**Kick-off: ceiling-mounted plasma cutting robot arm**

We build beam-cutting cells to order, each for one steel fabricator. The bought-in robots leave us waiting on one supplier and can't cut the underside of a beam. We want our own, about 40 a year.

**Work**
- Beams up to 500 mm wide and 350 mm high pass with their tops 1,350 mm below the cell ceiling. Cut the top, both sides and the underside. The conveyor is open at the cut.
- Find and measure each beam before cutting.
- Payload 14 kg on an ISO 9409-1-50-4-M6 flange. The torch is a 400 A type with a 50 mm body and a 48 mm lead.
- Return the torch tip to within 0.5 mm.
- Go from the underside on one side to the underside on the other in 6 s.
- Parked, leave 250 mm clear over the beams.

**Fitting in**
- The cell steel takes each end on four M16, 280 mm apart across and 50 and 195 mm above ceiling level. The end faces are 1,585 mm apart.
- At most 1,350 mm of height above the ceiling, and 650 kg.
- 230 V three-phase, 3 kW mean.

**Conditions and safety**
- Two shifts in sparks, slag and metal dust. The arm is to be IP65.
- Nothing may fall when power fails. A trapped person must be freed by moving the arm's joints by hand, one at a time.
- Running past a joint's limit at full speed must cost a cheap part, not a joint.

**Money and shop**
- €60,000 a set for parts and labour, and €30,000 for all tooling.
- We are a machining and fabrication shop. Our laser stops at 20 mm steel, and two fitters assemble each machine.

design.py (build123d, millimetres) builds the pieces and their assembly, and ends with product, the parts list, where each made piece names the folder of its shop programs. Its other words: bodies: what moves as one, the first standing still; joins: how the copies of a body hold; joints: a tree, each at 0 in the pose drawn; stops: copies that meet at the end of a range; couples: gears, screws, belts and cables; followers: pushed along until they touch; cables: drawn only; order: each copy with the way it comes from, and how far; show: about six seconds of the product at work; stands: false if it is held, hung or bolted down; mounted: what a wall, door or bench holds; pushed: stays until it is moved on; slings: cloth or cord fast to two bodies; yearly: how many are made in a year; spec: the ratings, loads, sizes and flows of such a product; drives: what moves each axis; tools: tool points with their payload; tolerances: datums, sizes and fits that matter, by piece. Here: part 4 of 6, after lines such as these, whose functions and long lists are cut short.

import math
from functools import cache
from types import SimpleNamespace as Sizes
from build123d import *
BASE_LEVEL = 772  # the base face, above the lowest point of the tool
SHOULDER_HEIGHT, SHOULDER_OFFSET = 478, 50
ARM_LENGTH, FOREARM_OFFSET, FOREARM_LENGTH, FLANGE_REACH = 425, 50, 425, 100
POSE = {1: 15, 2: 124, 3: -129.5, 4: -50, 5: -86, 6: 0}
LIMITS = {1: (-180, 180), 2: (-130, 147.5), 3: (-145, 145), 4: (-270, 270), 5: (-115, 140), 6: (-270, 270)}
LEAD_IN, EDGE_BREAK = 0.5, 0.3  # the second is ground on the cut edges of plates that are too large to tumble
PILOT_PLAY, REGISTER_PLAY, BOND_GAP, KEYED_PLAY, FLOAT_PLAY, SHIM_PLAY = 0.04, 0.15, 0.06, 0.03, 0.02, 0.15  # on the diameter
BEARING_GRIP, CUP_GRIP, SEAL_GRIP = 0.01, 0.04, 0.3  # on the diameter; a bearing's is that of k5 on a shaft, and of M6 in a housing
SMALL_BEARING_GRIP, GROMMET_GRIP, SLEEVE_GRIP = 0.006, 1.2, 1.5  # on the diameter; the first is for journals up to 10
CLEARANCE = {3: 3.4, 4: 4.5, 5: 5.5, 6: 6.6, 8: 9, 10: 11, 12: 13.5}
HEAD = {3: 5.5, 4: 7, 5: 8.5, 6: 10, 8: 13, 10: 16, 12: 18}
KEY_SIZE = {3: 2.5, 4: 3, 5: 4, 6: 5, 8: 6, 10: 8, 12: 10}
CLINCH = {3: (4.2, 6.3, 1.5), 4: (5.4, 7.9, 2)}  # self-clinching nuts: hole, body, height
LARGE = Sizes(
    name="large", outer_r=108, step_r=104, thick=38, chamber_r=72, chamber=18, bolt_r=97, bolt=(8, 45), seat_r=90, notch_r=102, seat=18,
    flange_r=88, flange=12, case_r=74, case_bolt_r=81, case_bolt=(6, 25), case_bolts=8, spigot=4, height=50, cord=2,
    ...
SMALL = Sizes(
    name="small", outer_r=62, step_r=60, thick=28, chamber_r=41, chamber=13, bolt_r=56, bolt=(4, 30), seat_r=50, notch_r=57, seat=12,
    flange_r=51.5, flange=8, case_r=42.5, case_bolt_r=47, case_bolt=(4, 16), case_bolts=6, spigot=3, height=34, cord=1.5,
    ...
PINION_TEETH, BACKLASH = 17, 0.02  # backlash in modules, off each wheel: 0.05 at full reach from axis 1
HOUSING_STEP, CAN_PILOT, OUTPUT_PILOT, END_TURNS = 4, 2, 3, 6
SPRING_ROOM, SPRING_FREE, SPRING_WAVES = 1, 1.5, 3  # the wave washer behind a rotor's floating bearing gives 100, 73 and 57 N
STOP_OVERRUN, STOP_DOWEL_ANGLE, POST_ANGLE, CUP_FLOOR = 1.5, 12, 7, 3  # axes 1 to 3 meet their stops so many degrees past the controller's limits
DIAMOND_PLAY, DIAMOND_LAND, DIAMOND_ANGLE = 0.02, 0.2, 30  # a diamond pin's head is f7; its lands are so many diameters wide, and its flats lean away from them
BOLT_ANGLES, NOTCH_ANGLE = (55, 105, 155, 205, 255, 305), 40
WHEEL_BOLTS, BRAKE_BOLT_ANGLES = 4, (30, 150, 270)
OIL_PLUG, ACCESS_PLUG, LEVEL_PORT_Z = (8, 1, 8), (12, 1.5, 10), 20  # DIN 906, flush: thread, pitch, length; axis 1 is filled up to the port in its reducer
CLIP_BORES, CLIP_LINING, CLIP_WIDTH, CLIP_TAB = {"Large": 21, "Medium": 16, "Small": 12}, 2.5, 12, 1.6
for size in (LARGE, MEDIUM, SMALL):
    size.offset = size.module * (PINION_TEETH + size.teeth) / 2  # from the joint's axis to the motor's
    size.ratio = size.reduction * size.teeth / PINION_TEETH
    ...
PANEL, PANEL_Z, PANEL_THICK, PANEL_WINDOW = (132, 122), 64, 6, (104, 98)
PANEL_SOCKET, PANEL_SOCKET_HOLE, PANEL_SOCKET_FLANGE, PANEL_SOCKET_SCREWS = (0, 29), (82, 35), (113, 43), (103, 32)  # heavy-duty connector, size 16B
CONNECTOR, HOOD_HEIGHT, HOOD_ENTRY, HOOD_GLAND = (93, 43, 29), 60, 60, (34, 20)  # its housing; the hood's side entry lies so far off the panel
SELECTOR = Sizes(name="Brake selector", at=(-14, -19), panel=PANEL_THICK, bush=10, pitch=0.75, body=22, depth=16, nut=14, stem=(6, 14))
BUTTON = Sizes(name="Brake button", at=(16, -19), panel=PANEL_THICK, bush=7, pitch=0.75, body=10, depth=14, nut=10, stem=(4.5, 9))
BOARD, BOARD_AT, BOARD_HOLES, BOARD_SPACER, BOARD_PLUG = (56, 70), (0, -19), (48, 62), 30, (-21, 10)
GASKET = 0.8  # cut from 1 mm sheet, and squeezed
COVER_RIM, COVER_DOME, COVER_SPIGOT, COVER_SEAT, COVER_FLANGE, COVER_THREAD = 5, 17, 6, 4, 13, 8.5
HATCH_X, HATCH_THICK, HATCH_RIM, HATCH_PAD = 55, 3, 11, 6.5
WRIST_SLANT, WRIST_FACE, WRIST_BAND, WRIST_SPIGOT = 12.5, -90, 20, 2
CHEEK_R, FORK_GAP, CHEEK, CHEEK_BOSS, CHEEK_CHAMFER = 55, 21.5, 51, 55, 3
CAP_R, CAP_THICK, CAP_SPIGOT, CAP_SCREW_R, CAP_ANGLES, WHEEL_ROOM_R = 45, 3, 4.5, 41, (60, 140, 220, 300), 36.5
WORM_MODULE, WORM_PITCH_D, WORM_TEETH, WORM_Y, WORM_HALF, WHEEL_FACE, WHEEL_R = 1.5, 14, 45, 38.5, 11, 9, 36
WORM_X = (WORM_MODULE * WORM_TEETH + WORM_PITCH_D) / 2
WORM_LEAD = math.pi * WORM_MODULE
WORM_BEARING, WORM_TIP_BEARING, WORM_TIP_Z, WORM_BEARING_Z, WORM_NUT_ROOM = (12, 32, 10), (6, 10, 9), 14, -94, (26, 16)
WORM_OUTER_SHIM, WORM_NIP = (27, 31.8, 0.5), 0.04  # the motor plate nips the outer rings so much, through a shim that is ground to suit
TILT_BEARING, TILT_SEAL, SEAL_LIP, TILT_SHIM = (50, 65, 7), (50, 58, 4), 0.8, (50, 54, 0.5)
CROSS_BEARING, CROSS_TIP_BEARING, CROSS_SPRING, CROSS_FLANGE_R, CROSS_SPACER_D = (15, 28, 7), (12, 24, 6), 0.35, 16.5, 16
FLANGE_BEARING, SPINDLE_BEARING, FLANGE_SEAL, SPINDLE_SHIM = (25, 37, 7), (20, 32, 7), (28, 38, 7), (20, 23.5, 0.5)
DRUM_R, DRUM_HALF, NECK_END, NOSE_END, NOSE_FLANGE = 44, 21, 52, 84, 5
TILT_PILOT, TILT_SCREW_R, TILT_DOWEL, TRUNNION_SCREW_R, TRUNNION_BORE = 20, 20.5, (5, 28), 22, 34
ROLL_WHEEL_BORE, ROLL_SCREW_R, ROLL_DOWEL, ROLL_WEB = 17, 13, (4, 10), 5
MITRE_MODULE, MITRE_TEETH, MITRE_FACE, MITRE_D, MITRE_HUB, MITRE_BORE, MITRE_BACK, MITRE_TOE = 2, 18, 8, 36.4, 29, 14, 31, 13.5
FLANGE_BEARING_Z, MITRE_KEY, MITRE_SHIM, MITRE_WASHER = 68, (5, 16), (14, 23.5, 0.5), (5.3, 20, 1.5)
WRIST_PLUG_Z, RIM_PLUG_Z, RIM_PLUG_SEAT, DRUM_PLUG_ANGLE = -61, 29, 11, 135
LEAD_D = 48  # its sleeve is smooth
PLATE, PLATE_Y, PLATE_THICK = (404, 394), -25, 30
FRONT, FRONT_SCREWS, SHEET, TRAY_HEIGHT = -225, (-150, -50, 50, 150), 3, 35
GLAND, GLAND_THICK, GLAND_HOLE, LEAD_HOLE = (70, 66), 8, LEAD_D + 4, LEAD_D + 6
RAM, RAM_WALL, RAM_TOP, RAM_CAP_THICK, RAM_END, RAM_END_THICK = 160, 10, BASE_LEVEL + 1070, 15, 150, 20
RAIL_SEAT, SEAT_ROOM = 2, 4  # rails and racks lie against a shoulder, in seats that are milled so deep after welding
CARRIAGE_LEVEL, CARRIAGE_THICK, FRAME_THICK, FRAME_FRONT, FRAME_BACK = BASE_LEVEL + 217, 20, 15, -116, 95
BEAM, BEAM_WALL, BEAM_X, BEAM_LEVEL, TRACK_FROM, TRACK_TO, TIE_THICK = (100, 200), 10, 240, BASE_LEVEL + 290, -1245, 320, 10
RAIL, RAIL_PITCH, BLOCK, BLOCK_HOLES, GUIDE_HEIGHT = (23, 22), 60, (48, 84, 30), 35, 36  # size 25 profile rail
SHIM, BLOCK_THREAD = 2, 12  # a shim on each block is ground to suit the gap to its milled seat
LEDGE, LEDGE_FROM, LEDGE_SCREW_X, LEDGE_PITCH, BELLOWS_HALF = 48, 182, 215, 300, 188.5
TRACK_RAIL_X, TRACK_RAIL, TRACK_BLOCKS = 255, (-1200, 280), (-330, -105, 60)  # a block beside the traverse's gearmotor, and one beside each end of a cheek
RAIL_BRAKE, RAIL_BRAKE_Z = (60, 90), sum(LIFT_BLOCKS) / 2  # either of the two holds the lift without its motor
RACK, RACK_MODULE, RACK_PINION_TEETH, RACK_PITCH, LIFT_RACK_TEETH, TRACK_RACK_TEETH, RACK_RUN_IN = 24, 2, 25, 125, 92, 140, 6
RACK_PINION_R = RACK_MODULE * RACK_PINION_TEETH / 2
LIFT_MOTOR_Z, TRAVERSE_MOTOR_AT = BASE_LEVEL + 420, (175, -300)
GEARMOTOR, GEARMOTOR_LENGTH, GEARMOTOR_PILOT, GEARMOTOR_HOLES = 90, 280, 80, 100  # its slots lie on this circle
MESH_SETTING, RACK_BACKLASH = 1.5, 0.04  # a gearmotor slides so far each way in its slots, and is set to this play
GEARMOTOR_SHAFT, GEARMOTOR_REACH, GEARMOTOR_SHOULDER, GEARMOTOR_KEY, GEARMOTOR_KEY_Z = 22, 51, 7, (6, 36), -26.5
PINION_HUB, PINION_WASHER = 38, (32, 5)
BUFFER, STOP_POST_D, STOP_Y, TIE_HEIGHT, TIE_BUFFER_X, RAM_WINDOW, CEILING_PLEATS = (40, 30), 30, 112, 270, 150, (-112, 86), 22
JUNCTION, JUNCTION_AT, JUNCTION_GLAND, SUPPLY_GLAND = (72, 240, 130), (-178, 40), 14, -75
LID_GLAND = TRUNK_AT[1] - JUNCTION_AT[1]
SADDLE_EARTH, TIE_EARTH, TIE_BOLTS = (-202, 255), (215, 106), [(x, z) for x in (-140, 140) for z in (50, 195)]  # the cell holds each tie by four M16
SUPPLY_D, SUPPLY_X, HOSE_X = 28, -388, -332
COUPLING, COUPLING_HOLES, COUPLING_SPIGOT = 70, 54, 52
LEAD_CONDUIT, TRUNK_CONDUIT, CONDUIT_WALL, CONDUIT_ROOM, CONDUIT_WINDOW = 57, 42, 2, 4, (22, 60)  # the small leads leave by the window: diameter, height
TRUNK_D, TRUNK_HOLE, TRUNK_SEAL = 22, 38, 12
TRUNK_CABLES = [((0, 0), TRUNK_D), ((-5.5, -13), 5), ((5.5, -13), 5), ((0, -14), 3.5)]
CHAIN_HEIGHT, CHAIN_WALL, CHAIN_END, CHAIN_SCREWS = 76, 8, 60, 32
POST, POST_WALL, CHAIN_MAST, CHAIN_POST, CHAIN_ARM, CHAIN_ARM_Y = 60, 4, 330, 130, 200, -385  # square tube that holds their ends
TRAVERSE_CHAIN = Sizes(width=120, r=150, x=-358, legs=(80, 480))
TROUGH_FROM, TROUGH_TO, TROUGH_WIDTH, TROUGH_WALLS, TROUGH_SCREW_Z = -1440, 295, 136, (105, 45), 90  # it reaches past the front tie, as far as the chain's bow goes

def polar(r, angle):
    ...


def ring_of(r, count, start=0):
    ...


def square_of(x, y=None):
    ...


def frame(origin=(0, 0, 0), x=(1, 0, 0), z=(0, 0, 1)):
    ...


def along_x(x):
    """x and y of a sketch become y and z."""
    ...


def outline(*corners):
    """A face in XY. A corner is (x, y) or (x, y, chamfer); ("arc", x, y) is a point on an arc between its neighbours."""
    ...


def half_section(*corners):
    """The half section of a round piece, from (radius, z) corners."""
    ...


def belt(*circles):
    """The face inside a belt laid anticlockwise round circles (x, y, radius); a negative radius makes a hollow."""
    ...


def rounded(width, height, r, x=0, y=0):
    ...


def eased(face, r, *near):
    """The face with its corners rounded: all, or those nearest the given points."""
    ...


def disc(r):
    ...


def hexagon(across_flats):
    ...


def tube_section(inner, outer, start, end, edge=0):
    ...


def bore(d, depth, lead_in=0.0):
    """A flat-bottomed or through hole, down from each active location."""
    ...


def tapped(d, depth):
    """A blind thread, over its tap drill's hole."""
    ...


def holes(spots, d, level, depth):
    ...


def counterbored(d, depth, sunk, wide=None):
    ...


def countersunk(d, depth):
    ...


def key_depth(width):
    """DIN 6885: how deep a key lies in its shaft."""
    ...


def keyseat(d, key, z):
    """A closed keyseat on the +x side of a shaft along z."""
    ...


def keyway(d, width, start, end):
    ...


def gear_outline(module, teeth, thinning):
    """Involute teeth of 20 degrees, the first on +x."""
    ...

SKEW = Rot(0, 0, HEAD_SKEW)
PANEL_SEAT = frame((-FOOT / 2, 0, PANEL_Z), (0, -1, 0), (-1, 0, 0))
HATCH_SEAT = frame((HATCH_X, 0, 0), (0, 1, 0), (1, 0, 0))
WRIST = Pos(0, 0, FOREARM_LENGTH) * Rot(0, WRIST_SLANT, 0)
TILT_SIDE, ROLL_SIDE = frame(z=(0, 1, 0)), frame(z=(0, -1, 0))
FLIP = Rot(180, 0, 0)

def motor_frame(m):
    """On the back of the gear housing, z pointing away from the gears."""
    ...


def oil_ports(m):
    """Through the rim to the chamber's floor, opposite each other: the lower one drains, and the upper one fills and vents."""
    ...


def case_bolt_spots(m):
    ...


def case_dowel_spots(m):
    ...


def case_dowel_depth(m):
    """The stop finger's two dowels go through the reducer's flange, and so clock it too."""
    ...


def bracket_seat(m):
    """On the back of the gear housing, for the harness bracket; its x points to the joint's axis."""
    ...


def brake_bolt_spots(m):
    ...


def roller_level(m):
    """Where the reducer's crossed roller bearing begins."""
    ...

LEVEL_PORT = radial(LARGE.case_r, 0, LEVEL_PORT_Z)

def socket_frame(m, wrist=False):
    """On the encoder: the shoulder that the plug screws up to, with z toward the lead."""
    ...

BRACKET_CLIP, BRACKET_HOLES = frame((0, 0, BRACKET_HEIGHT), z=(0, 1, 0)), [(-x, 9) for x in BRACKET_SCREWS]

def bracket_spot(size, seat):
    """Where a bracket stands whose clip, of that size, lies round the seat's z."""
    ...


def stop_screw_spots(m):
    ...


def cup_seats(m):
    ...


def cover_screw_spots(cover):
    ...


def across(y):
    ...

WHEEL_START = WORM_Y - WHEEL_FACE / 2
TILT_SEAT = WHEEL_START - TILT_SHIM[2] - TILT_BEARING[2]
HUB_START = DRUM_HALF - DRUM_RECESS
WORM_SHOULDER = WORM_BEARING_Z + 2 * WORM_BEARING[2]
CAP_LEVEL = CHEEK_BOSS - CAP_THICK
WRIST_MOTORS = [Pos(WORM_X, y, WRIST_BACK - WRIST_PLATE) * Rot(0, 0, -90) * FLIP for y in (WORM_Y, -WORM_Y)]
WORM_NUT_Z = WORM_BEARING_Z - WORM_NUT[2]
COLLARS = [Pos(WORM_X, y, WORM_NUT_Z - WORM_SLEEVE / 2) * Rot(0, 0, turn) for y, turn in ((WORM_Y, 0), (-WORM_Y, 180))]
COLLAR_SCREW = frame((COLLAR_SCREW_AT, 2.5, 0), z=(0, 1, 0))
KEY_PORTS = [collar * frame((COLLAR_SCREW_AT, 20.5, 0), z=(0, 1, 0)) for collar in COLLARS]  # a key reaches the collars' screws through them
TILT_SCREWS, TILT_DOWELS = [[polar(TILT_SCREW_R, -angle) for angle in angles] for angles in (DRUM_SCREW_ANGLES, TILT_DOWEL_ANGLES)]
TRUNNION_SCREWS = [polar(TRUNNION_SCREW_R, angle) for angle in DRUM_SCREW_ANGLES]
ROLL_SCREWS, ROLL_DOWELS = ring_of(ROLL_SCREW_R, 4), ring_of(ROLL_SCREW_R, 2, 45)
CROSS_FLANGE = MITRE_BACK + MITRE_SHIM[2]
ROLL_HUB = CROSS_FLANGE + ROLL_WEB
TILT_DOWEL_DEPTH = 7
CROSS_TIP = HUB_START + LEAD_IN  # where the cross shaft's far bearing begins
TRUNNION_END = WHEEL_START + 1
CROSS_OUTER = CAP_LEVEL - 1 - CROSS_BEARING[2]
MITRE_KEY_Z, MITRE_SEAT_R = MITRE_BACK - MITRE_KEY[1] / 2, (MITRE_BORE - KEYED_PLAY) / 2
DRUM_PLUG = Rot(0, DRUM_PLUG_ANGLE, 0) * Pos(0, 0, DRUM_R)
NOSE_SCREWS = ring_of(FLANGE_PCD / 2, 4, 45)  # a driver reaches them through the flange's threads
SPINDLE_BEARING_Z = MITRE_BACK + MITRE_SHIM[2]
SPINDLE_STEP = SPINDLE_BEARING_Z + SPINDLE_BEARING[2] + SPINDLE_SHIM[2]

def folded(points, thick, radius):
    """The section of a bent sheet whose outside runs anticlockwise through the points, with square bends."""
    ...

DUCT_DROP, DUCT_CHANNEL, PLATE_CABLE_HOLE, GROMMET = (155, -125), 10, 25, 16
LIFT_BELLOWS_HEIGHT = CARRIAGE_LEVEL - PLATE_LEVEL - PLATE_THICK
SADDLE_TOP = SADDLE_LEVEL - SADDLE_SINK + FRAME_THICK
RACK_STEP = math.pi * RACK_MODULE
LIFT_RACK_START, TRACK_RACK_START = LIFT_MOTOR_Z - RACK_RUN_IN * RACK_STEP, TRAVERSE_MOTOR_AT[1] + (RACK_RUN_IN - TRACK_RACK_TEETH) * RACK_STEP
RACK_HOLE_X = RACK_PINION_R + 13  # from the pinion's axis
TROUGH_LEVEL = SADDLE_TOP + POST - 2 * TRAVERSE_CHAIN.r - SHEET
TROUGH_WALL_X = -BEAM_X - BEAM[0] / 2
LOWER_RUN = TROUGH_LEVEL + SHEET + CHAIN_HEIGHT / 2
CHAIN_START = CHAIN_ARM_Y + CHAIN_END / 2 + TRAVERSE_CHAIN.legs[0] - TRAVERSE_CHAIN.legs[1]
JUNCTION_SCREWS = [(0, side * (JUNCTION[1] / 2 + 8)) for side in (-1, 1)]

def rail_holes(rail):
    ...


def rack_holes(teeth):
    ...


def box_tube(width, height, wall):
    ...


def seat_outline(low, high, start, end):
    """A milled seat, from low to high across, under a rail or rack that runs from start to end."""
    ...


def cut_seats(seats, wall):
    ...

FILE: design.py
def trough_screw_spots():
    return [frame((TROUGH_WALL_X, y, TROUGH_LEVEL + TROUGH_SCREW_Z), (0, 1, 0), (-1, 0, 0)) for y in ledge_holes()[1:-1] + [TRACK_FROM + 40, TROUGH_TO - 40]]


def trough_chain_spots():
    return [(TRAVERSE_CHAIN.x + x, CHAIN_START - CHAIN_END / 2 + y) for x, y in square_of(CHAIN_SCREWS)]


def make_trough():
    """In the cell's frame. The traverse's chain rolls in it, and cable and hose lie in it from the track's end."""
    outer, (high, low) = TROUGH_WALL_X - TROUGH_WIDTH, [TROUGH_LEVEL + wall for wall in TROUGH_WALLS]
    with BuildPart() as trough:
        extrude(across(TROUGH_TO) * folded([(outer, low), (outer, TROUGH_LEVEL), (TROUGH_WALL_X, TROUGH_LEVEL), (TROUGH_WALL_X, high)], SHEET, SHEET), TROUGH_TO - TROUGH_FROM)
        with Locations(*[spot * Pos(0, 0, SHEET) for spot in trough_screw_spots()]):
            bore(CLEARANCE[8], SHEET)
        holes(trough_chain_spots(), CLEARANCE[6], TROUGH_LEVEL + SHEET, SHEET)
    return trough.part


STOP_POST = LIFT_BELLOWS_HEIGHT - BUFFER[1]


def make_stop_post():
    with BuildPart() as post:
        extrude(disc(STOP_POST_D / 2), STOP_POST)
        with Locations((0, 0, STOP_POST)):
            tapped(8, 12)
    return post.part


def ledge_holes():
    count = (TRACK_TO - TRACK_FROM) // LEDGE_PITCH
    return [(TRACK_FROM + TRACK_TO) / 2 + (k - count / 2) * LEDGE_PITCH for k in range(count + 1)]


def beam_seats(side):
    """(face, outline, holes) of the seats on the left (-1) or right (1) beam; the face's zero is the middle of the track."""
    face, x, back = Pos(-side * BEAM_X, 0, BEAM[1] / 2), side * TRACK_RAIL_X, TRAVERSE_MOTOR_AT[0] + RACK_PINION_R + RACK - RACK_MODULE
    rail = seat_outline(x - RAIL[0] / 2 - SEAT_ROOM, x + RAIL[0] / 2, *TRACK_RAIL), [(x, y) for y in rail_holes(TRACK_RAIL)]
    rack = seat_outline(back - RACK - 10, back, TRACK_RACK_START, TRACK_RACK_START + TRACK_RACK_TEETH * RACK_STEP)
    return [(face, *rail)] + [(face, rack, [(TRAVERSE_MOTOR_AT[0] + RACK_HOLE_X, TRACK_RACK_START + y) for y in rack_holes(TRACK_RACK_TEETH)])] * (side > 0)


def beam_holes(side):
    """(place, thread) for ledge and trough, from the beam's middle."""
    ledge = [Pos(side * (LEDGE_SCREW_X - BEAM_X), y, -BEAM[1] / 2) * FLIP for y in ledge_holes()]
    return [(place, 6) for place in ledge] + [(Pos(BEAM_X, 0, -BEAM_LEVEL - BEAM[1] / 2) * place, 8) for place in trough_screw_spots() * (side < 0)]


def make_track_beam(side):
    with BuildPart() as beam:
        extrude(across(TRACK_TO) * box_tube(*BEAM, BEAM_WALL), TRACK_TO - TRACK_FROM)
        cut_seats(beam_seats(side), BEAM_WALL)
        for place, d in beam_holes(side):
            with Locations(place):
                bore(d, BEAM_WALL)
    return beam.part


def make_ledge():
    """The ceiling bellows slide on it."""
    with BuildPart() as ledge:
        extrude(rounded(LEDGE, TRACK_TO - TRACK_FROM - 12, 2, x=LEDGE_FROM + LEDGE / 2, y=(TRACK_FROM + TRACK_TO) / 2), SHEET)
        holes([(LEDGE_SCREW_X, y) for y in ledge_holes()], CLEARANCE[6], SHEET, SHEET)
    return ledge.part


TIE_BUFFER_Z = SADDLE_TOP - FRAME_THICK / 2 - BEAM_LEVEL
TIE_JUNCTION_Z, HOSE_Z = 130, LOWER_RUN - BEAM_LEVEL


def cut_tie_holes():
    holes([(side * TIE_BUFFER_X, TIE_BUFFER_Z) for side in (-1, 1)], 8, TIE_THICK, TIE_THICK)
    holes(TIE_BOLTS, 17.5, TIE_THICK, TIE_THICK)


def make_track_tie():
    """At the rear. Its ear takes the plasma hose's coupling."""
    half, ear = BEAM_X + BEAM[0] / 2 + 10, HOSE_X - COUPLING / 2 - 3
    with BuildPart() as tie:
        extrude(eased(outline((ear, -10), (half, -10), (half, TIE_HEIGHT), (-half, TIE_HEIGHT), (-half, 2 * HOSE_Z), (ear, 2 * HOSE_Z)), 10), TIE_THICK)
        cut_tie_holes()
        holes([(HOSE_X, HOSE_Z)], COUPLING_SPIGOT + 1, TIE_THICK, TIE_THICK)
        holes([(HOSE_X + x, HOSE_Z + y) for x, y in square_of(COUPLING_HOLES)], 6, TIE_THICK, TIE_THICK)
        holes([(y, TIE_JUNCTION_Z + x) for x, y in JUNCTION_SCREWS], 6, TIE_THICK, TIE_THICK)
        holes([TIE_EARTH], 5, TIE_THICK, TIE_THICK)
    return tie.part


def make_front_tie():
    """It ends half way over the beams' outer walls, so that trough and chain pass it."""
    with BuildPart() as tie:
        extrude(rounded(2 * BEAM_X + BEAM[0] - BEAM_WALL, TIE_HEIGHT + 10, 10, y=TIE_HEIGHT / 2 - 5), TIE_THICK)
        cut_tie_holes()
    return tie.part


def rail_outline(play=0):
    half, high = RAIL[0] / 2 + play, RAIL[1] + play
    side = [(half, 0), (half, 9), (half - 3, 12), (half - 3, 14), (half, 17), (half, high)]
    return outline(*side, *[(-x, z) for x, z in side[::-1]])


def make_rail(rail):
    """Lies on z = 0, along y."""
    with BuildPart() as part:
        extrude(across(rail[1]) * rail_outline(), rail[1] - rail[0])
        with Locations(*[(0, y, RAIL[1]) for y in rail_holes(rail)]):
            counterbored(6, RAIL[1], 9)
    return part.part


def make_guide_block():
    with BuildPart() as block:
        extrude(across(0) * (rounded(BLOCK[0], BLOCK[2], 2, y=GUIDE_HEIGHT - BLOCK[2] / 2) - rail_outline(0.04)), BLOCK[1] / 2, both=True)
        holes(square_of(BLOCK_HOLES), 6, GUIDE_HEIGHT, BLOCK_THREAD)
    return block.part


RAIL_BRAKE_PORT = (RAIL_BRAKE[0] / 2, 0, GUIDE_HEIGHT - BLOCK[2] / 2)


def make_rail_brake():
    """Springs close its jaws on the rail; drawn released."""
    with BuildPart() as brake:
        extrude(across(0) * (rounded(RAIL_BRAKE[0], BLOCK[2], 2, y=RAIL_BRAKE_PORT[2]) - rounded(RAIL[0] + 0.6, 2 * RAIL[1] + 1, 0.5)), RAIL_BRAKE[1] / 2, both=True)
        holes(square_of(BLOCK_HOLES), 6, GUIDE_HEIGHT, BLOCK_THREAD)
    return brake.part


def make_guide_shim():
    with BuildPart() as shim:
        extrude(rounded(BLOCK[0], BLOCK[0] + 10, 2), SHIM)
        holes(square_of(BLOCK_HOLES), CLEARANCE[6], SHIM, SHIM)
    return shim.part


def make_rack(teeth):
    """Along +y from the middle of a gap; its teeth point to -x from the pitch line on x = 0."""
    slope = math.tan(math.radians(20))
    root, tip = [(RACK_STEP / 4 + RACK_BACKLASH / 4 + depth * RACK_MODULE * slope) for depth in (-1.25, 1)]
    corners = [(x * RACK_MODULE, k * RACK_STEP + y) for k in range(teeth) for x, y in ((1.25, root), (-1, tip), (-1, RACK_STEP - tip), (1.25, RACK_STEP - root))]
    back, end = RACK - RACK_MODULE, teeth * RACK_STEP
    with BuildPart() as rack:
        extrude(outline((back, 0), (1.25 * RACK_MODULE, 0), *corners, (1.25 * RACK_MODULE, end), (back, end)), RACK)
        with Locations(*[(RACK_HOLE_X - RACK_PINION_R, y, RACK) for y in rack_holes(teeth)]):
            counterbored(6, RACK, 7)
    return rack.part


def make_rack_pinion():
    """Its hub stands on the shaft's shoulder, and the end washer lies in its recess."""
    length = GEARMOTOR_REACH - GEARMOTOR_SHOULDER
    with BuildPart() as pinion:
        extrude(gear_outline(RACK_MODULE, RACK_PINION_TEETH, RACK_BACKLASH / 2), RACK - 2)
        extrude(disc(PINION_HUB / 2), length)
        holes([(0, 0)], GEARMOTOR_SHAFT + KEYED_PLAY, length, length)
        holes([(0, 0)], PINION_WASHER[0] + 1, PINION_WASHER[1], PINION_WASHER[1])
        keyway(GEARMOTOR_SHAFT, GEARMOTOR_KEY[0], 0, length)
    return pinion.part


def make_pinion_washer():
    with BuildPart() as washer:
        extrude(disc(PINION_WASHER[0] / 2), PINION_WASHER[1])
        with Locations((0, 0, PINION_WASHER[1])):
            countersunk(8, PINION_WASHER[1])
    return washer.part


GEARMOTOR_SOCKET = (-58, 0, GEARMOTOR_LENGTH - 22)
GEARMOTOR_END = Pos(0, 0, PINION_WASHER[1] + 0.5 - GEARMOTOR_REACH) * FLIP


def make_gearmotor_case():
    """Its flange lies on z = 0, and its shaft points to -z."""
    brake = GEARMOTOR_LENGTH - 45
    slot = belt((-MESH_SETTING, 0, CLEARANCE[6] / 2), (MESH_SETTING, 0, CLEARANCE[6] / 2))
    with BuildPart() as case:
        extrude(rounded(GEARMOTOR, GEARMOTOR, 8) - [Pos(spot) * slot for spot in ring_of(GEARMOTOR_HOLES / 2, 4, 45)], 10)
        revolve(half_section((0, -5), (GEARMOTOR_PILOT / 2, -5, LEAD_IN), (GEARMOTOR_PILOT / 2, 85), (43, 85, 1), (43, brake, 1), (38, brake), (38, GEARMOTOR_LENGTH, 3), (0, GEARMOTOR_LENGTH)), Axis.Z)
        with Locations((0, 0, 60)):
            bore(GEARMOTOR_SHAFT + 6.1, 65)
        with Locations(frame(GEARMOTOR_SOCKET, UP, (1, 0, 0))):
            Cylinder(11, 22, align=(Align.CENTER, Align.CENTER, Align.MIN))
    return case.part


def make_gearmotor_shaft():
    r, end = GEARMOTOR_SHAFT / 2, GEARMOTOR_END.position.Z
    with BuildPart() as shaft:
        revolve(half_section((0, end), (r, end, LEAD_IN), (r, -GEARMOTOR_SHOULDER), (r + 3, -GEARMOTOR_SHOULDER), (r + 3, 59.9), (0, 59.9)), Axis.Z)
        keyseat(GEARMOTOR_SHAFT, GEARMOTOR_KEY, GEARMOTOR_KEY_Z)
        with Locations(GEARMOTOR_END):
            bore(8, 19)  # DIN 332 centre thread
    return shaft.part


def make_buffer():
    with BuildPart() as buffer:
        revolve(half_section((0, -8), (4, -8), (4, 0), (BUFFER[0] / 2, 0), (BUFFER[0] / 2, BUFFER[1], 3), (0, BUFFER[1])), Axis.Z)
    return buffer.part


def junction_glands():
    """(seat, size across flats) of a terminal box's glands."""
    x, y = JUNCTION[0] / 2, JUNCTION[1] / 2
    end = lambda side, u, z: (frame((u, side * y, z), z=(0, side, 0)), 20)
    return {"lid": (Pos(0, LID_GLAND, JUNCTION[2]), 50), "supply": (frame((-x, SUPPLY_GLAND, POST + CHAIN_HEIGHT / 2), (0, 1, 0), (-1, 0, 0)), 42),
            "traverse": end(-1, 22, 70), "lift": end(-1, 22, 35), "earth": end(1, -24, 16), "rail brakes": end(1, 24, 40)}


def make_junction_box():
    with BuildPart() as box:
        extrude(rounded(*JUNCTION[:2], 6), JUNCTION[2])
        extrude(rounded(30, JUNCTION[1] + 34, 6), 4)
        holes(JUNCTION_SCREWS, CLEARANCE[6], 4, 4)
        for seat, size in junction_glands().values():
            extrude(seat * hexagon(size), 4)
            extrude(seat * disc(size / 2 - 1), JUNCTION_GLAND)
    return box.part


def make_lead_seal():
    """Its body is squeezed into the mounting plate up to the conduit's edge, and its neck lines the gland plate that holds it there."""
    inner, neck, outer, top = LEAD_D / 2, GLAND_HOLE / 2 - 0.2, (LEAD_HOLE + GROMMET_GRIP) / 2, SHEET + PLATE_THICK
    with BuildPart() as seal:
        revolve(half_section((inner, -GLAND_THICK), (neck, -GLAND_THICK, LEAD_IN), (neck, 0), (outer, 0), (outer, top, 1), (inner, top)), Axis.Z)
    return seal.part


def make_trunk_seal():
    """It is squeezed into the mounting plate, under the conduit."""
    with BuildPart() as seal:
        revolve(tube_section(TRUNK_D / 2, TRUNK_HOLE / 2 + GROMMET_GRIP, -TRUNK_SEAL, 0, 1), Axis.Z)
    return seal.part


def make_trunk_grip():
    """Its flange lies on the ram's cap, and the conduit's mouth squeezes it onto the cables."""
    r, flange = (TRUNK_CONDUIT + GROMMET_GRIP) / 2 - CONDUIT_WALL, TRUNK_CONDUIT / 2 + 3
    with BuildPart() as grip:
        revolve(half_section((0, -25), (r, -25, 1), (r, 0), (flange, 0), (flange, 4, 1), (0, 4)), Axis.Z)
        for spot, d in TRUNK_CABLES:
            holes([spot], d, 4, 29)
    return grip.part


COUPLING_SOCKET, COUPLING_FLOOR = (0, 40, 16), 30


def make_lead_coupling():
    """The torch lead ends in it, and the plasma hose plugs in from above. The tool's signal lines come out at a socket on its +y side."""
    r, spigot = LEAD_D / 2 + 3, COUPLING_SPIGOT / 2
    with BuildPart() as coupling:
        extrude(rounded(COUPLING, COUPLING, 8), 6)
        revolve(half_section((0, -RAM_CAP_THICK), (spigot, -RAM_CAP_THICK, 1), (spigot, 0), (r, 0), (r, 25), (r + 3, 25), (r + 3, 45, 1), (r - 2.5, 45), (r - 2.5, COUPLING_FLOOR), (0, COUPLING_FLOOR)), Axis.Z)
        with Locations(frame(COUPLING_SOCKET, z=(0, -1, 0))):
            Cylinder(7, 16, align=(Align.CENTER, Align.CENTER, Align.MIN))
        holes(square_of(COUPLING_HOLES), CLEARANCE[6], 6, 6)
    return coupling.part


# Standard parts

def hex_socket(d, top, key):
    extrude(Pos(0, 0, top) * hexagon(key), -0.45 * d, mode=Mode.SUBTRACT)


@cache
def make_screw(standard, d, length):
    r, head, tip = d / 2, HEAD[d] / 2, min(0.12 * d, 0.6)
    tops = {"ISO4762": [(r, 0), (head, 0), (head, d, 0.08 * d), (0, d)],
            "ISO7380": [(r, 0), (0.9 * d, 0), (0.9 * d, 0.08 * d), ("arc", 0.7 * d, 0.38 * d), (0.4 * d, 0.55 * d), (0, 0.55 * d)],
            "ISO10642": [(r, -0.62 * d), (1.12 * d, 0), (0, 0)],
            "ISO4017": [(r, 0), (0, 0)], "ISO4026": [(r, 0), (0, 0)]}[standard]
    with BuildPart() as screw:
        revolve(half_section((0, -length), (r, -length, tip), *tops), Axis.Z)
        if standard == "ISO4017":
            extrude(hexagon(HEAD[d]), 0.625 * d)
        else:
            hex_socket(d, tops[-1][1], KEY_SIZE[d] if standard == "ISO4762" else 0.55 * d)
    return screw.part


def make_flush_plug(plug):
    d, _, length = plug
    with BuildPart() as part:
        revolve(tube_section(0, d / 2, -length, 0, 0.5), Axis.Z)
        hex_socket(d, 0, d / 2)
    return part.part


def make_ring(inner, outer, width, edge=0, play=0):
    with BuildPart() as ring:
        revolve(tube_section((inner + play) / 2, outer / 2, 0, width, edge), Axis.Z)
    return ring.part


def race(bearing, play=0):
    """The inner ring's rim, with the track in which the balls hold the outer ring."""
    inner, outer, width = bearing
    r, depth = (inner + 0.32 * (outer - inner)) / 2 + play, 0.05 * (outer - inner)
    return [(r, 0, 0.3), (r, 0.3 * width + play), (r - depth, 0.3 * width + play), (r - depth, 0.7 * width - play), (r, 0.7 * width - play), (r, width, 0.3)]


def make_inner_ring(bearing):
    with BuildPart() as ring:
        revolve(half_section((bearing[0] / 2, bearing[2], 0.3), (bearing[0] / 2, 0, 0.3), *race(bearing)), Axis.Z)
    return ring.part


def make_outer_ring(bearing):
    """With its balls or rollers and its seals."""
    with BuildPart() as ring:
        revolve(half_section((bearing[1] / 2, bearing[2], 0.3), (bearing[1] / 2, 0, 0.3), *race(bearing, 0.03)), Axis.Z)
    return ring.part


def make_lip_seal(seal):
    """Lip and rim are drawn at their free sizes."""
    r, outer, width = (seal[0] - SEAL_GRIP) / 2, (seal[1] + SEAL_GRIP) / 2, seal[2]
    with BuildPart() as part:
        revolve(half_section((r + 0.6, 0), (outer, 0, 0.3), (outer, width), (outer - 1.2, width), (outer - 1.2, 1.5), (r + 1.8, 1.5), (r + 1.5, width - 1), (r + 0.5, width - 1),
                             (r, width - 1.6), (r, width - 2.2)), Axis.Z)
    return part.part


def make_o_ring(inner, cord):
    with BuildPart() as ring:
        Torus((inner + cord) / 2, cord / 2)
    return ring.part


def make_key(key):
    """DIN 6885 A, lying on z = 0 along x."""
    width, length = key
    with BuildPart() as part:
        extrude(belt((-(length - width) / 2, 0, width / 2), ((length - width) / 2, 0, width / 2)), width)
    return part.part


def make_grommet():
    r = GROMMET / 2
    with BuildPart() as grommet:
        revolve(half_section((2.5, -2.5), (r + 1.5, -2.5, 1), (r + 1.5, 0), (r, 0), (r, SHEET), (r + 1.5, SHEET), (r + 1.5, SHEET + 2.5, 1), (2.5, SHEET + 2.5)), Axis.Z)
    return grommet.part


def make_dowel(d, length, grip=0):
    with BuildPart() as dowel:
        revolve(tube_section(0, (d + grip) / 2, 0, length, 0.6), Axis.Z)
    return dowel.part


def make_diamond_pin(d, length):
    """Its lower half is a round shank. Its head bears only on the two lands at y, and leaves room along x"""
    r, land = (d - DIAMOND_PLAY) / 2, DIAMOND_LAND * d / 2
    corner = math.sqrt(r ** 2 - land ** 2)
    waist = land + corner * math.tan(math.radians(DIAMOND_ANGLE))
    head = outline((waist, 0), (land, corner), ("arc", 0, r), (-land, corner), (-waist, 0), (-land, -corner), ("arc", 0, -r), (land, -corner))
    with BuildPart() as pin:
        revolve(tube_section(0, d / 2, 0, length, 0.6), Axis.Z)
        extrude(Pos(0, 0, length / 2) * (disc(d) - head), length / 2, mode=Mode.SUBTRACT)
    return pin.part


def make_lock_nut():
    """ISO 7040 M6."""
    with BuildPart() as nut:
        extrude(hexagon(HEAD[6]) - disc(3), 5.2)
        revolve(half_section((3, 5.2), (4.7, 5.2), (4, 7), (3, 7)), Axis.Z)
    return nut.part


def make_clinch_nut(d):
    shank, body, height = CLINCH[d]
    with BuildPart() as nut:
        revolve(half_section((d / 2, -0.9), (shank / 2, -0.9), (shank / 2, 0), (body / 2, 0), (body / 2, height), (d / 2, height)), Axis.Z)
    return nut.part


LUG_REACH = 18


def make_earth_lug():
    """Its barrel points to +x."""
    with BuildPart() as lug:
        extrude(belt((0, 0, 5), (LUG_REACH - 3, 0, 2.5)) - disc(2.65), 1)
        extrude(along_x(LUG_REACH) * Pos(0, 2.6) * disc(2.3), -8)
    return lug.part


def make_board_spacer():
    with BuildPart() as spacer:
        extrude(outline(*ring_of(3.1, 6)), BOARD_SPACER)
        extrude(disc(1.5), -PANEL_THICK)
        holes([(0, 0)], 3, BOARD_SPACER, 8)
    return spacer.part


def make_main_connector():
    """Bulkhead housing and insert, with the two levers that latch the hood."""
    (width, height), (length, depth, top) = PANEL_SOCKET_HOLE, CONNECTOR
    with BuildPart() as connector:
        extrude(rounded(*PANEL_SOCKET_FLANGE, 4), 4)
        extrude(rounded(width - 1, height - 1, 3), -16)
        extrude(rounded(length, depth, 5), top)
        extrude(rounded(width - 4, height - 4, 3), top + 12)
        with Locations((0, 0, 12)), GridLocations(0, depth + 2.5, 1, 2):
            Box(length - 20, 2.5, top, align=(Align.CENTER, Align.CENTER, Align.MIN))
        holes(square_of(*PANEL_SOCKET_SCREWS), CLEARANCE[4], 4, 4)
    return connector.part


HOOD_MOUTH = frame((-CONNECTOR[0] / 2 - HOOD_GLAND[1], 0, HOOD_ENTRY), (0, 1, 0), (-1, 0, 0))


def make_connector_hood():
    """On its housing, with the gland for the trunk cable. It comes off after 15 mm."""
    (width, height), (length, depth, level) = PANEL_SOCKET_HOLE, CONNECTOR
    with BuildPart() as hood:
        extrude(Pos(0, 0, level) * rounded(length, depth, 5), HOOD_HEIGHT)
        fillet(hood.faces().sort_by(Axis.Z)[-1].edges(), 4)
        extrude(Pos(0, 0, level) * rounded(width - 3.6, height - 3.6, 3), 13, mode=Mode.SUBTRACT)
        extrude(HOOD_MOUTH * hexagon(HOOD_GLAND[0]), -HOOD_GLAND[1])
    return hood.part


PANEL_BUSH, PANEL_NUT = 5, 2.5  # how far the bush stands out of the panel, and its nut


def make_panel_part(part):
    """A switch or socket whose shoulder lies behind its panel, on z = 0."""
    stem, bush, height = part.stem[0] / 2, part.panel + PANEL_BUSH, part.panel + part.stem[1]
    with BuildPart() as body:
        revolve(half_section((0, -part.depth), (part.body / 2, -part.depth), (part.body / 2, 0), (part.bush / 2, 0), (part.bush / 2, bush), (stem, bush),
                             (stem, height, LEAD_IN), (0, height)), Axis.Z)
    return body.part


def make_panel_nut(part):
    with BuildPart() as nut:
        extrude(hexagon(part.nut) - disc(part.bush / 2), PANEL_NUT)
    return nut.part


# Where each copy sits, on which body, what holds it, and when it is fitted

BASE = Pos(0, 0, BASE_LEVEL) * Rot(0, 180, 0)
TURRET = BASE * Rot(0, 0, POSE[1])
SHOULDER = TURRET * SKEW.inverse()
ARM = TURRET * Pos(SHOULDER_OFFSET, 0, SHOULDER_HEIGHT) * Rot(0, POSE[2], 0)
ELBOW = ARM * Pos(0, FOREARM_OFFSET, ARM_LENGTH) * Rot(0, POSE[3], 0)
FOREARM = ELBOW * Rot(0, 0, POSE[4])
FORK = FOREARM * WRIST
TILT = FOREARM * Pos(0, 0, FOREARM_LENGTH) * Rot(0, POSE[5], 0)
SPINDLE = TILT * Rot(0, 0, POSE[6])
TOOL = SPINDLE * Pos(0, 0, FLANGE_REACH)
CELL = Location()
UP, DOWN = (0, 0, 1), (0, 0, -1)

places, bodies, joins, joints, couples, drives, motors, screws_used, dowels_used, pins_used, earths = {}, {"track": []}, [], [], [], [], {}, {}, set(), set(), {}


def point(spot):
    return [round(v, 3) for v in spot.position]


def heading(spot, way=UP):
    return [round(v, 6) for v in (spot * Pos(way)).position - spot.position]


def put(piece, body, *spots):
    first = len(places.setdefault(piece, []))
    places[piece] += spots
    copies = [f"{piece}-{first + k + 1}" for k in range(len(spots))]
    bodies.setdefault(body, []).extend(copies)
    return copies


def step(steps, copies, spot, way, travel):
    steps.append({"put": copies, "from": heading(spot, way), "travel": travel})


def fit(steps, piece, body, spot, way=UP, travel=60, **held):
    """Puts one copy in from the given way of its own frame; press=other or glue=other names its join."""
    copy = put(piece, body, spot)[0]
    step(steps, [copy], spot, way, travel)
    joins.extend([copy, other, how] for how, other in held.items())
    return copy


def fit_group(steps, name, inner, spot, way=UP, travel=100):
    steps.append({"group": name, "steps": inner})
    step(steps, ["@" + name], spot, way, travel)


def screw_in(steps, body, size, seat, spots=((0, 0),), standard="ISO4762"):
    kind = {"ISO4762": "Screw", "ISO7380": "Button screw", "ISO10642": "Countersunk screw", "ISO4017": "Bolt", "ISO4026": "Set screw", "plug": "Plug"}[standard]
    piece = f"{kind} M{size[0]}x{size[1]}"
    screws_used[piece] = (standard, *size)
    copies = put(piece, body, *[seat * Pos(x, y) for x, y in spots])
    step(steps, copies, seat, UP, size[1] + 12)
    return copies


def fit_bearing(steps, name, spot, shaft, housing, way=UP, travel=40):
    """shaft and housing: the body, and the copy that the ring is pressed to."""
    rings = [put(f"{name} {ring} ring", body, spot)[0] for ring, (body, _) in (("inner", shaft), ("outer", housing))]
    step(steps, rings, spot, way, travel)
    joins.extend([ring, seat, "press"] for ring, (_, seat) in zip(rings, (shaft, housing)) if seat)
    return rings


def fit_key(steps, key, body, shaft, spot, d, z):
    return fit(steps, f"Key {key[0]}x{key[1]}", body, spot * frame((d / 2 - key_depth(key[0]), 0, z), UP, (1, 0, 0)), travel=10, press=shaft)


def fit_dowels(steps, size, body, seat, spots, tight_in, hardened=False):
    dowels = put(f"{'Hardened dowel' if hardened else 'Dowel'} {size[0]}x{size[1]}", body, *[seat * Pos(x, y) for x, y in spots])
    if not hardened:
        dowels_used.add(size)
    step(steps, dowels, seat, UP, size[1] + 20)
    joins.extend([dowel, tight_in, "press"] for dowel in dowels)


def fit_diamond_pin(steps, size, body, seat, tight_in):
    """The seat lies in the face that the head stands on, with its x along the line to the pilot."""
    pins_used.add(size)
    fit(steps, f"Diamond pin {size[0]}x{size[1]}", body, seat * Pos(0, 0, -size[1] / 2), travel=size[1] + 20, press=tight_in)


def fit_earth(steps, name, body, seat):
    """A ring terminal on a bare spot, under a screw of its own."""
    fit(steps, "Earth lug", body, seat, travel=10)
    screw_in(steps, body, (5, 8), seat * Pos(0, 0, 1))
    earths[name] = (body, seat * Pos(LUG_REACH, 0, 2.6))


def fit_flush_plugs(steps, plug, body, *ports):
    for port in ports:
        fit(steps, f"Flush plug M{plug[0]}", body, port * Pos(0, 0, -0.3), travel=20)


def fit_clip(steps, size, body, seat, length=8):
    fit(steps, f"{size} harness clip", body, seat, travel=10)
    screw_in(steps, body, (5, length), seat * Pos(0, 0, CLIP_TAB))


def fit_bracket(steps, size, body, seat, path=((0, 0, 40),)):
    """The clip is closed on the threaded loom, and its bracket is then screwed down."""
    inner, spot = [], bracket_spot(size, seat)
    bracket = fit(inner, "Harness bracket", body, spot)
    fit_clip(inner, size, body, spot * BRACKET_CLIP, 6)
    steps += [{"group": bracket.lower(), "steps": inner}, {"put": ["@" + bracket.lower()], "path": [heading(spot, move) for move in path]}]
    screw_in(steps, body, (4, 10), spot * Pos(0, 0, SHEET), BRACKET_HOLES)


def hinge(name, on, moves, spot, way=UP, **more):
    joints.append({"name": name, "type": "hinge", "on": on, "moves": moves, "at": point(spot), "axis": heading(spot, way), **more})

def fit_motor(steps, axis, m, seat, body, rotor_body, floor, turn=0, wrist=False):
    """Seal, rotor, housing, brake and encoder, and in the wrist the plug, into the piece "floor"; gives stator, rotor and shaft."""
    size, turned, (_, _, width) = m.name.capitalize(), seat * Rot(0, 0, turn), m.bearing
    fit(steps, f"{size} shaft seal", body, seat * Pos(0, 0, -CAN_PILOT - (0.5 if wrist else width + 1)) * FLIP, DOWN, 30, press=floor)
    inner = []
    shaft = fit(inner, f"{'Wrist' if wrist else size} rotor shaft", rotor_body, turned)
    rotor = fit(inner, f"{size} rotor", rotor_body, turned, travel=m.can + 60, glue=shaft)
    fit_bearing(inner, f"{size} motor bearing", seat * Pos(0, 0, m.stator + 2), (rotor_body, shaft), (body, None), UP, 70)
    if not wrist:
        fit_bearing(inner, f"{size} motor bearing", seat * Pos(0, 0, -CAN_PILOT - width), (rotor_body, shaft), (body, floor), DOWN)
        fit_key(inner, m.key, rotor_body, shaft, turned, m.nose, m.key_z)
    fit_group(steps, f"rotor {axis}", inner, seat, UP, 50)
    inner = []
    can = fit(inner, f"{size} motor housing", body, seat)
    stator = fit(inner, f"{size} stator", body, seat, DOWN, m.can, glue=can)
    fit(inner, f"{size} bearing spring", body, seat * Pos(0, 0, m.stator + 2 + width + (SPRING_ROOM - SPRING_FREE) / 2), DOWN, m.can)
    fit_group(steps, f"stator {axis}", inner, seat, UP, m.can + 60)
    screw_in(steps, body, (3, 35) if wrist else m.can_bolt, seat * Pos(0, 0, m.can_flange), m.ears)
    for part, level in (("brake", m.can), ("encoder", m.can + m.brake)):
        name = "Wrist encoder" if wrist and part == "encoder" else f"{size} {part}"
        unit = put(name, body, seat * Pos(0, 0, level)) + put(f"{name} disc", rotor_body, turned * Pos(0, 0, level))
        step(steps, unit, seat, UP, 50)
        joins.append([unit[1], shaft, "glue"])
    screw_in(steps, body, m.brake_bolt, seat * Pos(0, 0, m.can + m.brake + m.encoder), brake_bolt_spots(m))
    motors[axis] = Sizes(m=m, body=body, seat=seat, socket=seat * Pos(0, 0, m.can + m.brake) * socket_frame(m, wrist))
    if wrist:  # plugged in before the wrist slides into the forearm, on the slack of its leads
        fit(steps, m.plug.name, body, motors[axis].socket, travel=m.plug.nose + 3)
    hinge(f"motor {axis}", body, rotor_body, seat)
    return stator, rotor, shaft


# Rated and peak torque, and speed. Rated is the motor's torque x ratio x 0.85 (0.7 on a ground worm in oil, at friction 0.04); the mitre gears limit axis 6.
# The motors give their rated torque for good up to 3000 rpm. The top speeds are for short moves, and take 6200, 6200, 6500, 5000, 3600 and 5700 rpm.
RATINGS = {1: (390, 800, 400), 2: (390, 800, 400), 3: (175, 350, 430), 4: (44, 70, 540), 5: (30, 60, 475), 6: (12, 25, 760)}


def drive(axis, stator, rotor, **more):
    rated, peak, speed = RATINGS[axis]
    drives.append({"joint": f"axis {axis}", "by": [stator, rotor], "rated": rated, "peak": peak, "speed": speed, "brake": True, **more})


PLUG_WAYS = {1: [(-25, -25, 440)], 2: [], 3: [(0, -41, -20)], 4: [(-12, 17, -30), (-12, -50, -30)]}  # in the link, a plug's way from its socket to the cover's mouth


def fit_plug(steps, axis, link, cover):
    motor = motors[axis]
    way = [spot.position for spot in (motor.socket, motor.socket * Pos(0, 0, motor.m.plug.nose + 2), *[link * Pos(spot) for spot in PLUG_WAYS[axis]])]
    steps.append({"put": put(motor.m.plug.name, motor.body, motor.socket), "path": [point(Pos(b - a)) for a, b in zip(way, way[1:])] + [heading(link * cover.seat, (0, 0, 150))]})


def fit_stop_finger(steps, m, seat, body):
    size, spot, (d, length) = m.name.capitalize(), seat * Rot(0, 0, 180), m.case_bolt
    fit(steps, f"{size} stop finger", body, spot, UP, 50)
    screw_in(steps, body, (d, length + 5), spot * Pos(0, 0, m.flange + m.stop_foot - d), stop_screw_spots(m))


def fit_crush_cups(steps, m, seat, body):
    """They overhang two of the module's bolts, and so follow them."""
    spot = seat * Rot(0, 0, 180)
    for face in cup_seats(m):
        fit(steps, f"{m.name.capitalize()} crush cup", body, spot * face, travel=10)
        screw_in(steps, body, m.cup_screw, spot * face * Pos(0, 0, CUP_FLOOR))
        steps[-1]["travel"] = m.cup[2] + m.cup_screw[1]


def fit_module(steps, axis, m, seat, body, hub, output_body, socket_turn=0):
    """Builds a joint module aside and bolts it into its casting; seat is on the casting, hub on the link that it turns."""
    size, inner, rotor_body, input_body, motor = m.name.capitalize(), [], f"rotor {axis}", f"input {axis}", seat * motor_frame(m)
    housing = fit(inner, f"{size} gear housing", body, seat)
    fit(inner, f"{size} tube seal", body, seat * Pos(0, 0, -m.chamber - m.tube_seal[2]), press=housing)
    stator, rotor, shaft = fit_motor(inner, axis, m, motor * Rot(0, 0, socket_turn), body, rotor_body, housing, -socket_turn)
    pinion = fit(inner, f"{size} pinion", rotor_body, motor * Pos(0, 0, m.nose_root - m.face - 1), DOWN, 30, glue=shaft)  # keyed, with retaining compound
    fit(inner, f"{size} housing O-ring", body, seat * Pos(0, 0, -0.4 * m.cord), travel=20)
    reducer, level = [], roller_level(m)
    case, output, eccentric = put(f"{size} reducer case", body, seat) + put(f"{size} reducer output", output_body, hub) + put(f"{size} reducer input", input_body, seat)
    rings = put(f"{size} output bearing outer ring", body, seat * Pos(0, 0, level)) + put(f"{size} output bearing inner ring", output_body, hub * Pos(0, 0, level))
    seal = put(f"{size} output seal", body, seat * Pos(0, 0, level + m.cross_roller[2] + 5.5) * FLIP)
    step(reducer, [case, output, eccentric, *rings, *seal], seat, UP, 60)
    fit_diamond_pin(reducer, m.output_pin, output_body, hub * Pos(0, 0, m.height) * m.output_pin_seat, output)  # while the output's back is still free for the anvil
    wheel_seat = seat * Pos(0, 0, m.wheel_top - m.face)
    wheel = fit(reducer, f"{size} input wheel", input_body, wheel_seat, DOWN, 20)
    screw_in(reducer, input_body, m.wheel_bolt, wheel_seat * Pos(0, 0, m.wheel_bolt[0] + 0.4) * FLIP, ring_of(m.wheel_bolt_r, WHEEL_BOLTS))
    stopped = m is not SMALL
    fit_dowels(inner, m.stop_dowel if stopped else m.case_dowel, body, seat * Pos(0, 0, -case_dowel_depth(m)), case_dowel_spots(m), housing, hardened=stopped)
    fit_group(inner, f"reducer {axis}", reducer, seat, UP, 50)
    screw_in(inner, body, m.case_bolt, seat * Pos(0, 0, m.flange), [(x, y) for x, y in case_bolt_spots(m) if not stopped or x > -0.9 * m.case_bolt_r])
    if stopped:
        fit_stop_finger(inner, m, seat, body)
    fit_dowels(inner, m.case_dowel, body, seat * Pos(*m.seat_dowel_at, m.case_dowel[1] / 2 - m.thick) * FLIP, [(0, 0)], housing)
    fit(inner, f"{size} guide tube", output_body, hub, travel=m.height + m.thick + 5, glue=output)  # the compound also keeps the oil in
    fit_flush_plugs(inner, OIL_PLUG, body, *[seat * port for port in oil_ports(m) + [LEVEL_PORT] * (m is LARGE)])
    if axis in (1, 3):
        fit_bracket(inner, size, body, seat * bracket_seat(m))
    fit_group(steps, f"module {axis}", inner, seat, UP, m.can + 170)
    screw_in(steps, body, m.bolt, seat * Pos(0, 0, -m.bolt[0] - 0.5), [polar(m.bolt_r, angle) for angle in BOLT_ANGLES])
    if stopped:
        fit_crush_cups(steps, m, seat, body)
    hinge(f"input {axis}", body, input_body, seat)
    couples.append({"follows": f"input {axis}", "drive": f"axis {axis}", "ratio": -m.reduction, "between": [eccentric, output], "unit": True})
    couples.append({"follows": f"motor {axis}", "drive": f"input {axis}", "ratio": m.teeth / PINION_TEETH, "between": [pinion, wheel]})
    drive(axis, stator, rotor)


def bolt_output(steps, m, hub, body):
    seat, spots = hub * Pos(0, 0, m.height + m.floor), ring_of(m.output_bolt_r, m.output_bolts)
    step(steps, put(f"Washer M{m.output_bolt[0]}", body, *[seat * Pos(x, y) for x, y in spots]), seat, UP, 20)
    screw_in(steps, body, m.output_bolt, seat * Pos(0, 0, m.washer[2]), spots)
    size = m.name.capitalize()
    fit(steps, f"{size} liner", body, hub, travel=m.thick + m.height + m.floor + 5, press=f"{size} guide tube-{len(places.get(f'{size} liner', [])) + 1}")


def fit_round_cover(steps, cover, link, body):
    size, seat, inner = cover.name.capitalize(), link * cover.seat, []
    fit(inner, f"{size} cover", body, seat)
    fit(inner, f"{size} cover O-ring", body, seat * Pos(0, 0, -2.95), DOWN, 15)
    fit_group(steps, f"{cover.name} cover", inner, seat, UP, 40)
    screw_in(steps, body, (5, 10), seat * Pos(0, 0, COVER_SEAT - 1), cover_screw_spots(cover))


def joint_range(axis):
    return [limit - POSE[axis] for limit in LIMITS[axis]]


def fit_mitre(steps, body, shaft, spot):
    """On a shim that is ground to set the mesh; keyed, with retaining compound."""
    fit(steps, "Mitre shim", body, spot * Pos(0, 0, MITRE_BACK), DOWN, 70)
    fit_key(steps, MITRE_KEY, body, shaft, spot, MITRE_BORE, MITRE_KEY_Z)
    return fit(steps, "Mitre gear", body, spot, DOWN, 70, glue=shaft)


def build_spindle():
    """Axis 6 in its housing. The end screw draws the bearings back to back, against a shim that is ground to their preload."""
    steps = []
    housing = fit(steps, "Spindle housing", "tilt", TILT)
    front = fit_bearing(steps, "Flange bearing", TILT * Pos(0, 0, FLANGE_BEARING_Z), ("flange", None), ("tilt", housing))
    fit(steps, "Flange seal", "tilt", TILT * Pos(0, 0, NOSE_END) * FLIP, DOWN, 20, press=housing)
    flange = fit(steps, "Tool flange", "flange", SPINDLE, travel=80, press=front[0])
    fit(steps, "Spindle shim", "flange", SPINDLE * Pos(0, 0, SPINDLE_STEP - SPINDLE_SHIM[2]), DOWN, 40)
    fit_bearing(steps, "Spindle bearing", TILT * Pos(0, 0, SPINDLE_BEARING_Z), ("flange", flange), ("tilt", housing), DOWN)
    mitre = fit_mitre(steps, "flange", flange, SPINDLE)
    fit(steps, "Mitre washer", "flange", SPINDLE * Pos(0, 0, MITRE_TOE) * FLIP, travel=10)
    screw_in(steps, "flange", (5, 12), SPINDLE * Pos(0, 0, MITRE_TOE - MITRE_WASHER[2]) * FLIP, standard="ISO7380")
    return steps, mitre


def build_wrist():
    steps, tilt_side, roll_side = [], TILT * TILT_SIDE, TILT * ROLL_SIDE
    cross, top = roll_side * Rot(0, 0, 180 / MITRE_TEETH), WHEEL_START + WHEEL_FACE
    fork = fit(steps, "Wrist fork", "forearm", FORK)
    for side in (TILT_SIDE, ROLL_SIDE):
        fit(steps, "Tilt seal", "forearm", FORK * side * Pos(0, 0, FORK_GAP + SEAL_LIP), press=fork)
    inner = []
    drum = fit(inner, "Tilting body", "tilt", TILT)
    screw_in(inner, "tilt", (6, 8), TILT * DRUM_PLUG * Pos(0, 0, -4), standard="plug")
    fit_group(steps, "tilting body", inner, FORK, UP, 140)

    # The tilt bearings slide into the fork, and are preloaded back to back through a shim that is ground to suit
    fit_dowels(steps, TILT_DOWEL, "tilt", tilt_side * Pos(0, 0, HUB_START - TILT_DOWEL_DEPTH), TILT_DOWELS, drum)
    inner = []
    hub = fit(inner, "Tilt hub", "tilt", tilt_side)
    fit_bearing(inner, "Tilt bearing", FORK * TILT_SIDE * Pos(0, 0, TILT_SEAT), ("tilt", hub), ("forearm", None))
    fit(inner, "Cross bearing spring", "tilt", tilt_side * Pos(0, 0, CROSS_TIP + CROSS_TIP_BEARING[2] + (SPRING_ROOM - SPRING_FREE) / 2), DOWN, 20)
    fit_group(steps, "tilt hub", inner, tilt_side, UP, 50)
    fit(steps, "Tilt shim", "tilt", tilt_side * Pos(0, 0, WHEEL_START - TILT_SHIM[2]), travel=30)
    tilt_wheel = fit(steps, "Tilt wheel", "tilt", tilt_side)
    screw_in(steps, "tilt", (5, 25), tilt_side * Pos(0, 0, top - 5), TILT_SCREWS)

    # The spring in the tilt hub and the mitre gears' thrust both seat the cross shaft on the roll cap
    inner = []
    shaft = fit(inner, "Cross shaft", "cross shaft", cross)
    fit_dowels(inner, ROLL_DOWEL, "cross shaft", cross * Pos(0, 0, CROSS_FLANGE), ROLL_DOWELS, shaft)
    cross_mitre = fit_mitre(inner, "cross shaft", shaft, cross)
    fit(inner, "Cross spacer", "cross shaft", cross, DOWN, 50)
    fit_bearing(inner, "Cross tip bearing", cross * Pos(0, 0, -CROSS_TIP - CROSS_TIP_BEARING[2]), ("cross shaft", shaft), ("tilt", None), DOWN)
    fit_group(steps, "cross shaft", inner, cross, UP, 90)
    inner = []
    trunnion = fit(inner, "Trunnion", "tilt", roll_side)
    fit_bearing(inner, "Tilt bearing", FORK * ROLL_SIDE * Pos(0, 0, TILT_SEAT), ("tilt", trunnion), ("forearm", None), DOWN)
    fit_group(steps, "trunnion", inner, roll_side, UP, 50)
    screw_in(steps, "tilt", (3, 20), roll_side * Pos(0, 0, TRUNNION_END), TRUNNION_SCREWS, "ISO10642")
    roll_wheel = fit(steps, "Roll wheel", "cross shaft", cross, travel=30)
    screw_in(steps, "cross shaft", (4, 10), cross * Pos(0, 0, ROLL_HUB + ROLL_WEB), ROLL_SCREWS, "ISO7380")
    fit_bearing(steps, "Cross bearing", cross * Pos(0, 0, CROSS_OUTER), ("cross shaft", shaft), ("forearm", None))
    for piece, side in (("Tilt cap", TILT_SIDE), ("Roll cap", ROLL_SIDE)):
        inner, seat = [], FORK * side * Pos(0, 0, CAP_LEVEL)
        fit(inner, piece, "forearm", seat)
        fit(inner, "Cap O-ring", "forearm", seat * Pos(0, 0, -2.2), DOWN, 15)
        fit_group(steps, piece.lower(), inner, seat, UP, 30)
        screw_in(steps, "forearm", (3, 8), seat * Pos(0, 0, CAP_THICK), [polar(CAP_SCREW_R, angle) for angle in CAP_ANGLES], "ISO10642")
        screw_in(steps, "forearm", (5, 4), FORK * side * Pos(0, 0, CHEEK), [(WORM_X, WRIST_PLUG_Z * (1 if side is ROLL_SIDE else -1))], "plug")
    screw_in(steps, "forearm", (5, 4), FORK * Pos(WORM_X, 0, RIM_PLUG_Z), [(0, WORM_Y), (0, -WORM_Y)], "plug")
    spindle, flange_mitre = build_spindle()
    fit_group(steps, "spindle", spindle, TILT, UP, 100)
    screw_in(steps, "tilt", (3, 12), TILT * Pos(0, 0, NECK_END + NOSE_FLANGE), NOSE_SCREWS)

    # A worm's shim is ground until its mesh is just free, and a thicker one takes up wear
    turns, worms = [WORM_TEETH * (POSE[5] - WRIST_SLANT - lag) for lag in (0, 180 / MITRE_TEETH)], []
    for axis, y, turn, collar in zip((5, 6), (WORM_Y, -WORM_Y), turns, COLLARS):
        inner, body, spot = [], f"rotor {axis}", FORK * Pos(WORM_X, y, 0) * Rot(0, 0, turn)
        tip = put("Needle bearing", "forearm", spot * Pos(0, 0, WORM_TIP_Z))
        step(steps, tip, spot, DOWN, 120)
        joins.append([*tip, fork, "press"])
        worms.append(fit(inner, "Worm", body, spot))
        fit(inner, "Worm shim", body, spot * Pos(0, 0, WORM_SHOULDER), DOWN, 40)
        for z in (WORM_BEARING_Z + WORM_BEARING[2], WORM_BEARING_Z):
            fit_bearing(inner, "Worm bearing", spot * Pos(0, 0, z), (body, worms[-1]), ("forearm", None), DOWN)
        fit(inner, "Worm nut", body, spot * Pos(0, 0, WORM_NUT_Z), DOWN, 20)
        fit(inner, "Worm collar", body, FORK * collar, DOWN, 15, clamp=worms[-1])
        fit_group(steps, f"worm {axis}", inner, spot, DOWN, 120)
        steps[-1].update(lead=WORM_LEAD, at=point(spot))
        fit(steps, "Worm outer shim", "forearm", spot * Pos(0, 0, WORM_BEARING_Z - WORM_OUTER_SHIM[2]), DOWN, 30)
    plate = fit(steps, "Wrist motor plate", "forearm", FORK, DOWN, 20)
    for axis, motor, turn, worm, collar, port in zip((5, 6), WRIST_MOTORS, turns, worms, COLLARS, KEY_PORTS):
        stator, rotor, shaft = fit_motor(steps, axis, SMALL, FORK * motor, "forearm", f"rotor {axis}", plate, -90 - turn, wrist=True)
        screw_in(steps, f"rotor {axis}", (3, 8), FORK * collar * COLLAR_SCREW)
        steps[-1]["travel"] = 35
        joins.append([worm, shaft, "clamp"])
        fit_flush_plugs(steps, OIL_PLUG, "forearm", FORK * port)
        drive(axis, stator, rotor, **({"with": "axis 5"} if axis == 6 else {}))
    hinge("cross shaft", "tilt", "cross shaft", TILT, (0, 1, 0))
    couples.append({"follows": "motor 5", "drive": "axis 5", "ratio": -WORM_TEETH, "between": [worms[0], tilt_wheel]})
    couples.append({"follows": "cross shaft", "drive": "axis 6", "ratio": 1, "between": [cross_mitre, flange_mitre]})
    # The roll wheel also turns with axis 5, so motor 6 follows the sum of that and the cross shaft
    couples.append({"follows": "motor 6", "drive": "cross shaft", "ratio": -WORM_TEETH, "between": [worms[1], roll_wheel]})
    return steps


PANEL_FACE = BASE * PANEL_SEAT * Pos(0, 0, GASKET + PANEL_THICK)
BOARD_SEAT = PANEL_FACE * Pos(*BOARD_AT, -PANEL_THICK - BOARD_SPACER) * Rot(0, 0, -90) * FLIP
HATCH_FACE = FOREARM * HATCH_SEAT * Pos(0, 0, GASKET + HATCH_THICK)


def fit_panel_part(steps, part, body, face):
    fit(steps, part.name, body, face * Pos(*part.at, -part.panel), DOWN, 30)
    fit(steps, f"{part.name} nut", body, face * Pos(part.at), travel=25)


def build_connector_plate():
    steps = []
    fit(steps, "Connector plate", "ram", PANEL_FACE * Pos(0, 0, -PANEL_THICK))
    fit(steps, "Main connector", "ram", PANEL_FACE * Pos(PANEL_SOCKET))
    screw_in(steps, "ram", (4, 10), PANEL_FACE * Pos(*PANEL_SOCKET, 4), square_of(*PANEL_SOCKET_SCREWS))
    for switch in (SELECTOR, BUTTON):
        fit_panel_part(steps, switch, "ram", PANEL_FACE)
    step(steps, put("Board spacer", "ram", *[BOARD_SEAT * Pos(x, y, -BOARD_SPACER) for x, y in square_of(*BOARD_HOLES)]), BOARD_SEAT, UP, 20)
    fit(steps, "Brake board", "ram", BOARD_SEAT)
    screw_in(steps, "ram", (3, 8), BOARD_SEAT * Pos(0, 0, 1.6), square_of(*BOARD_HOLES))
    return steps
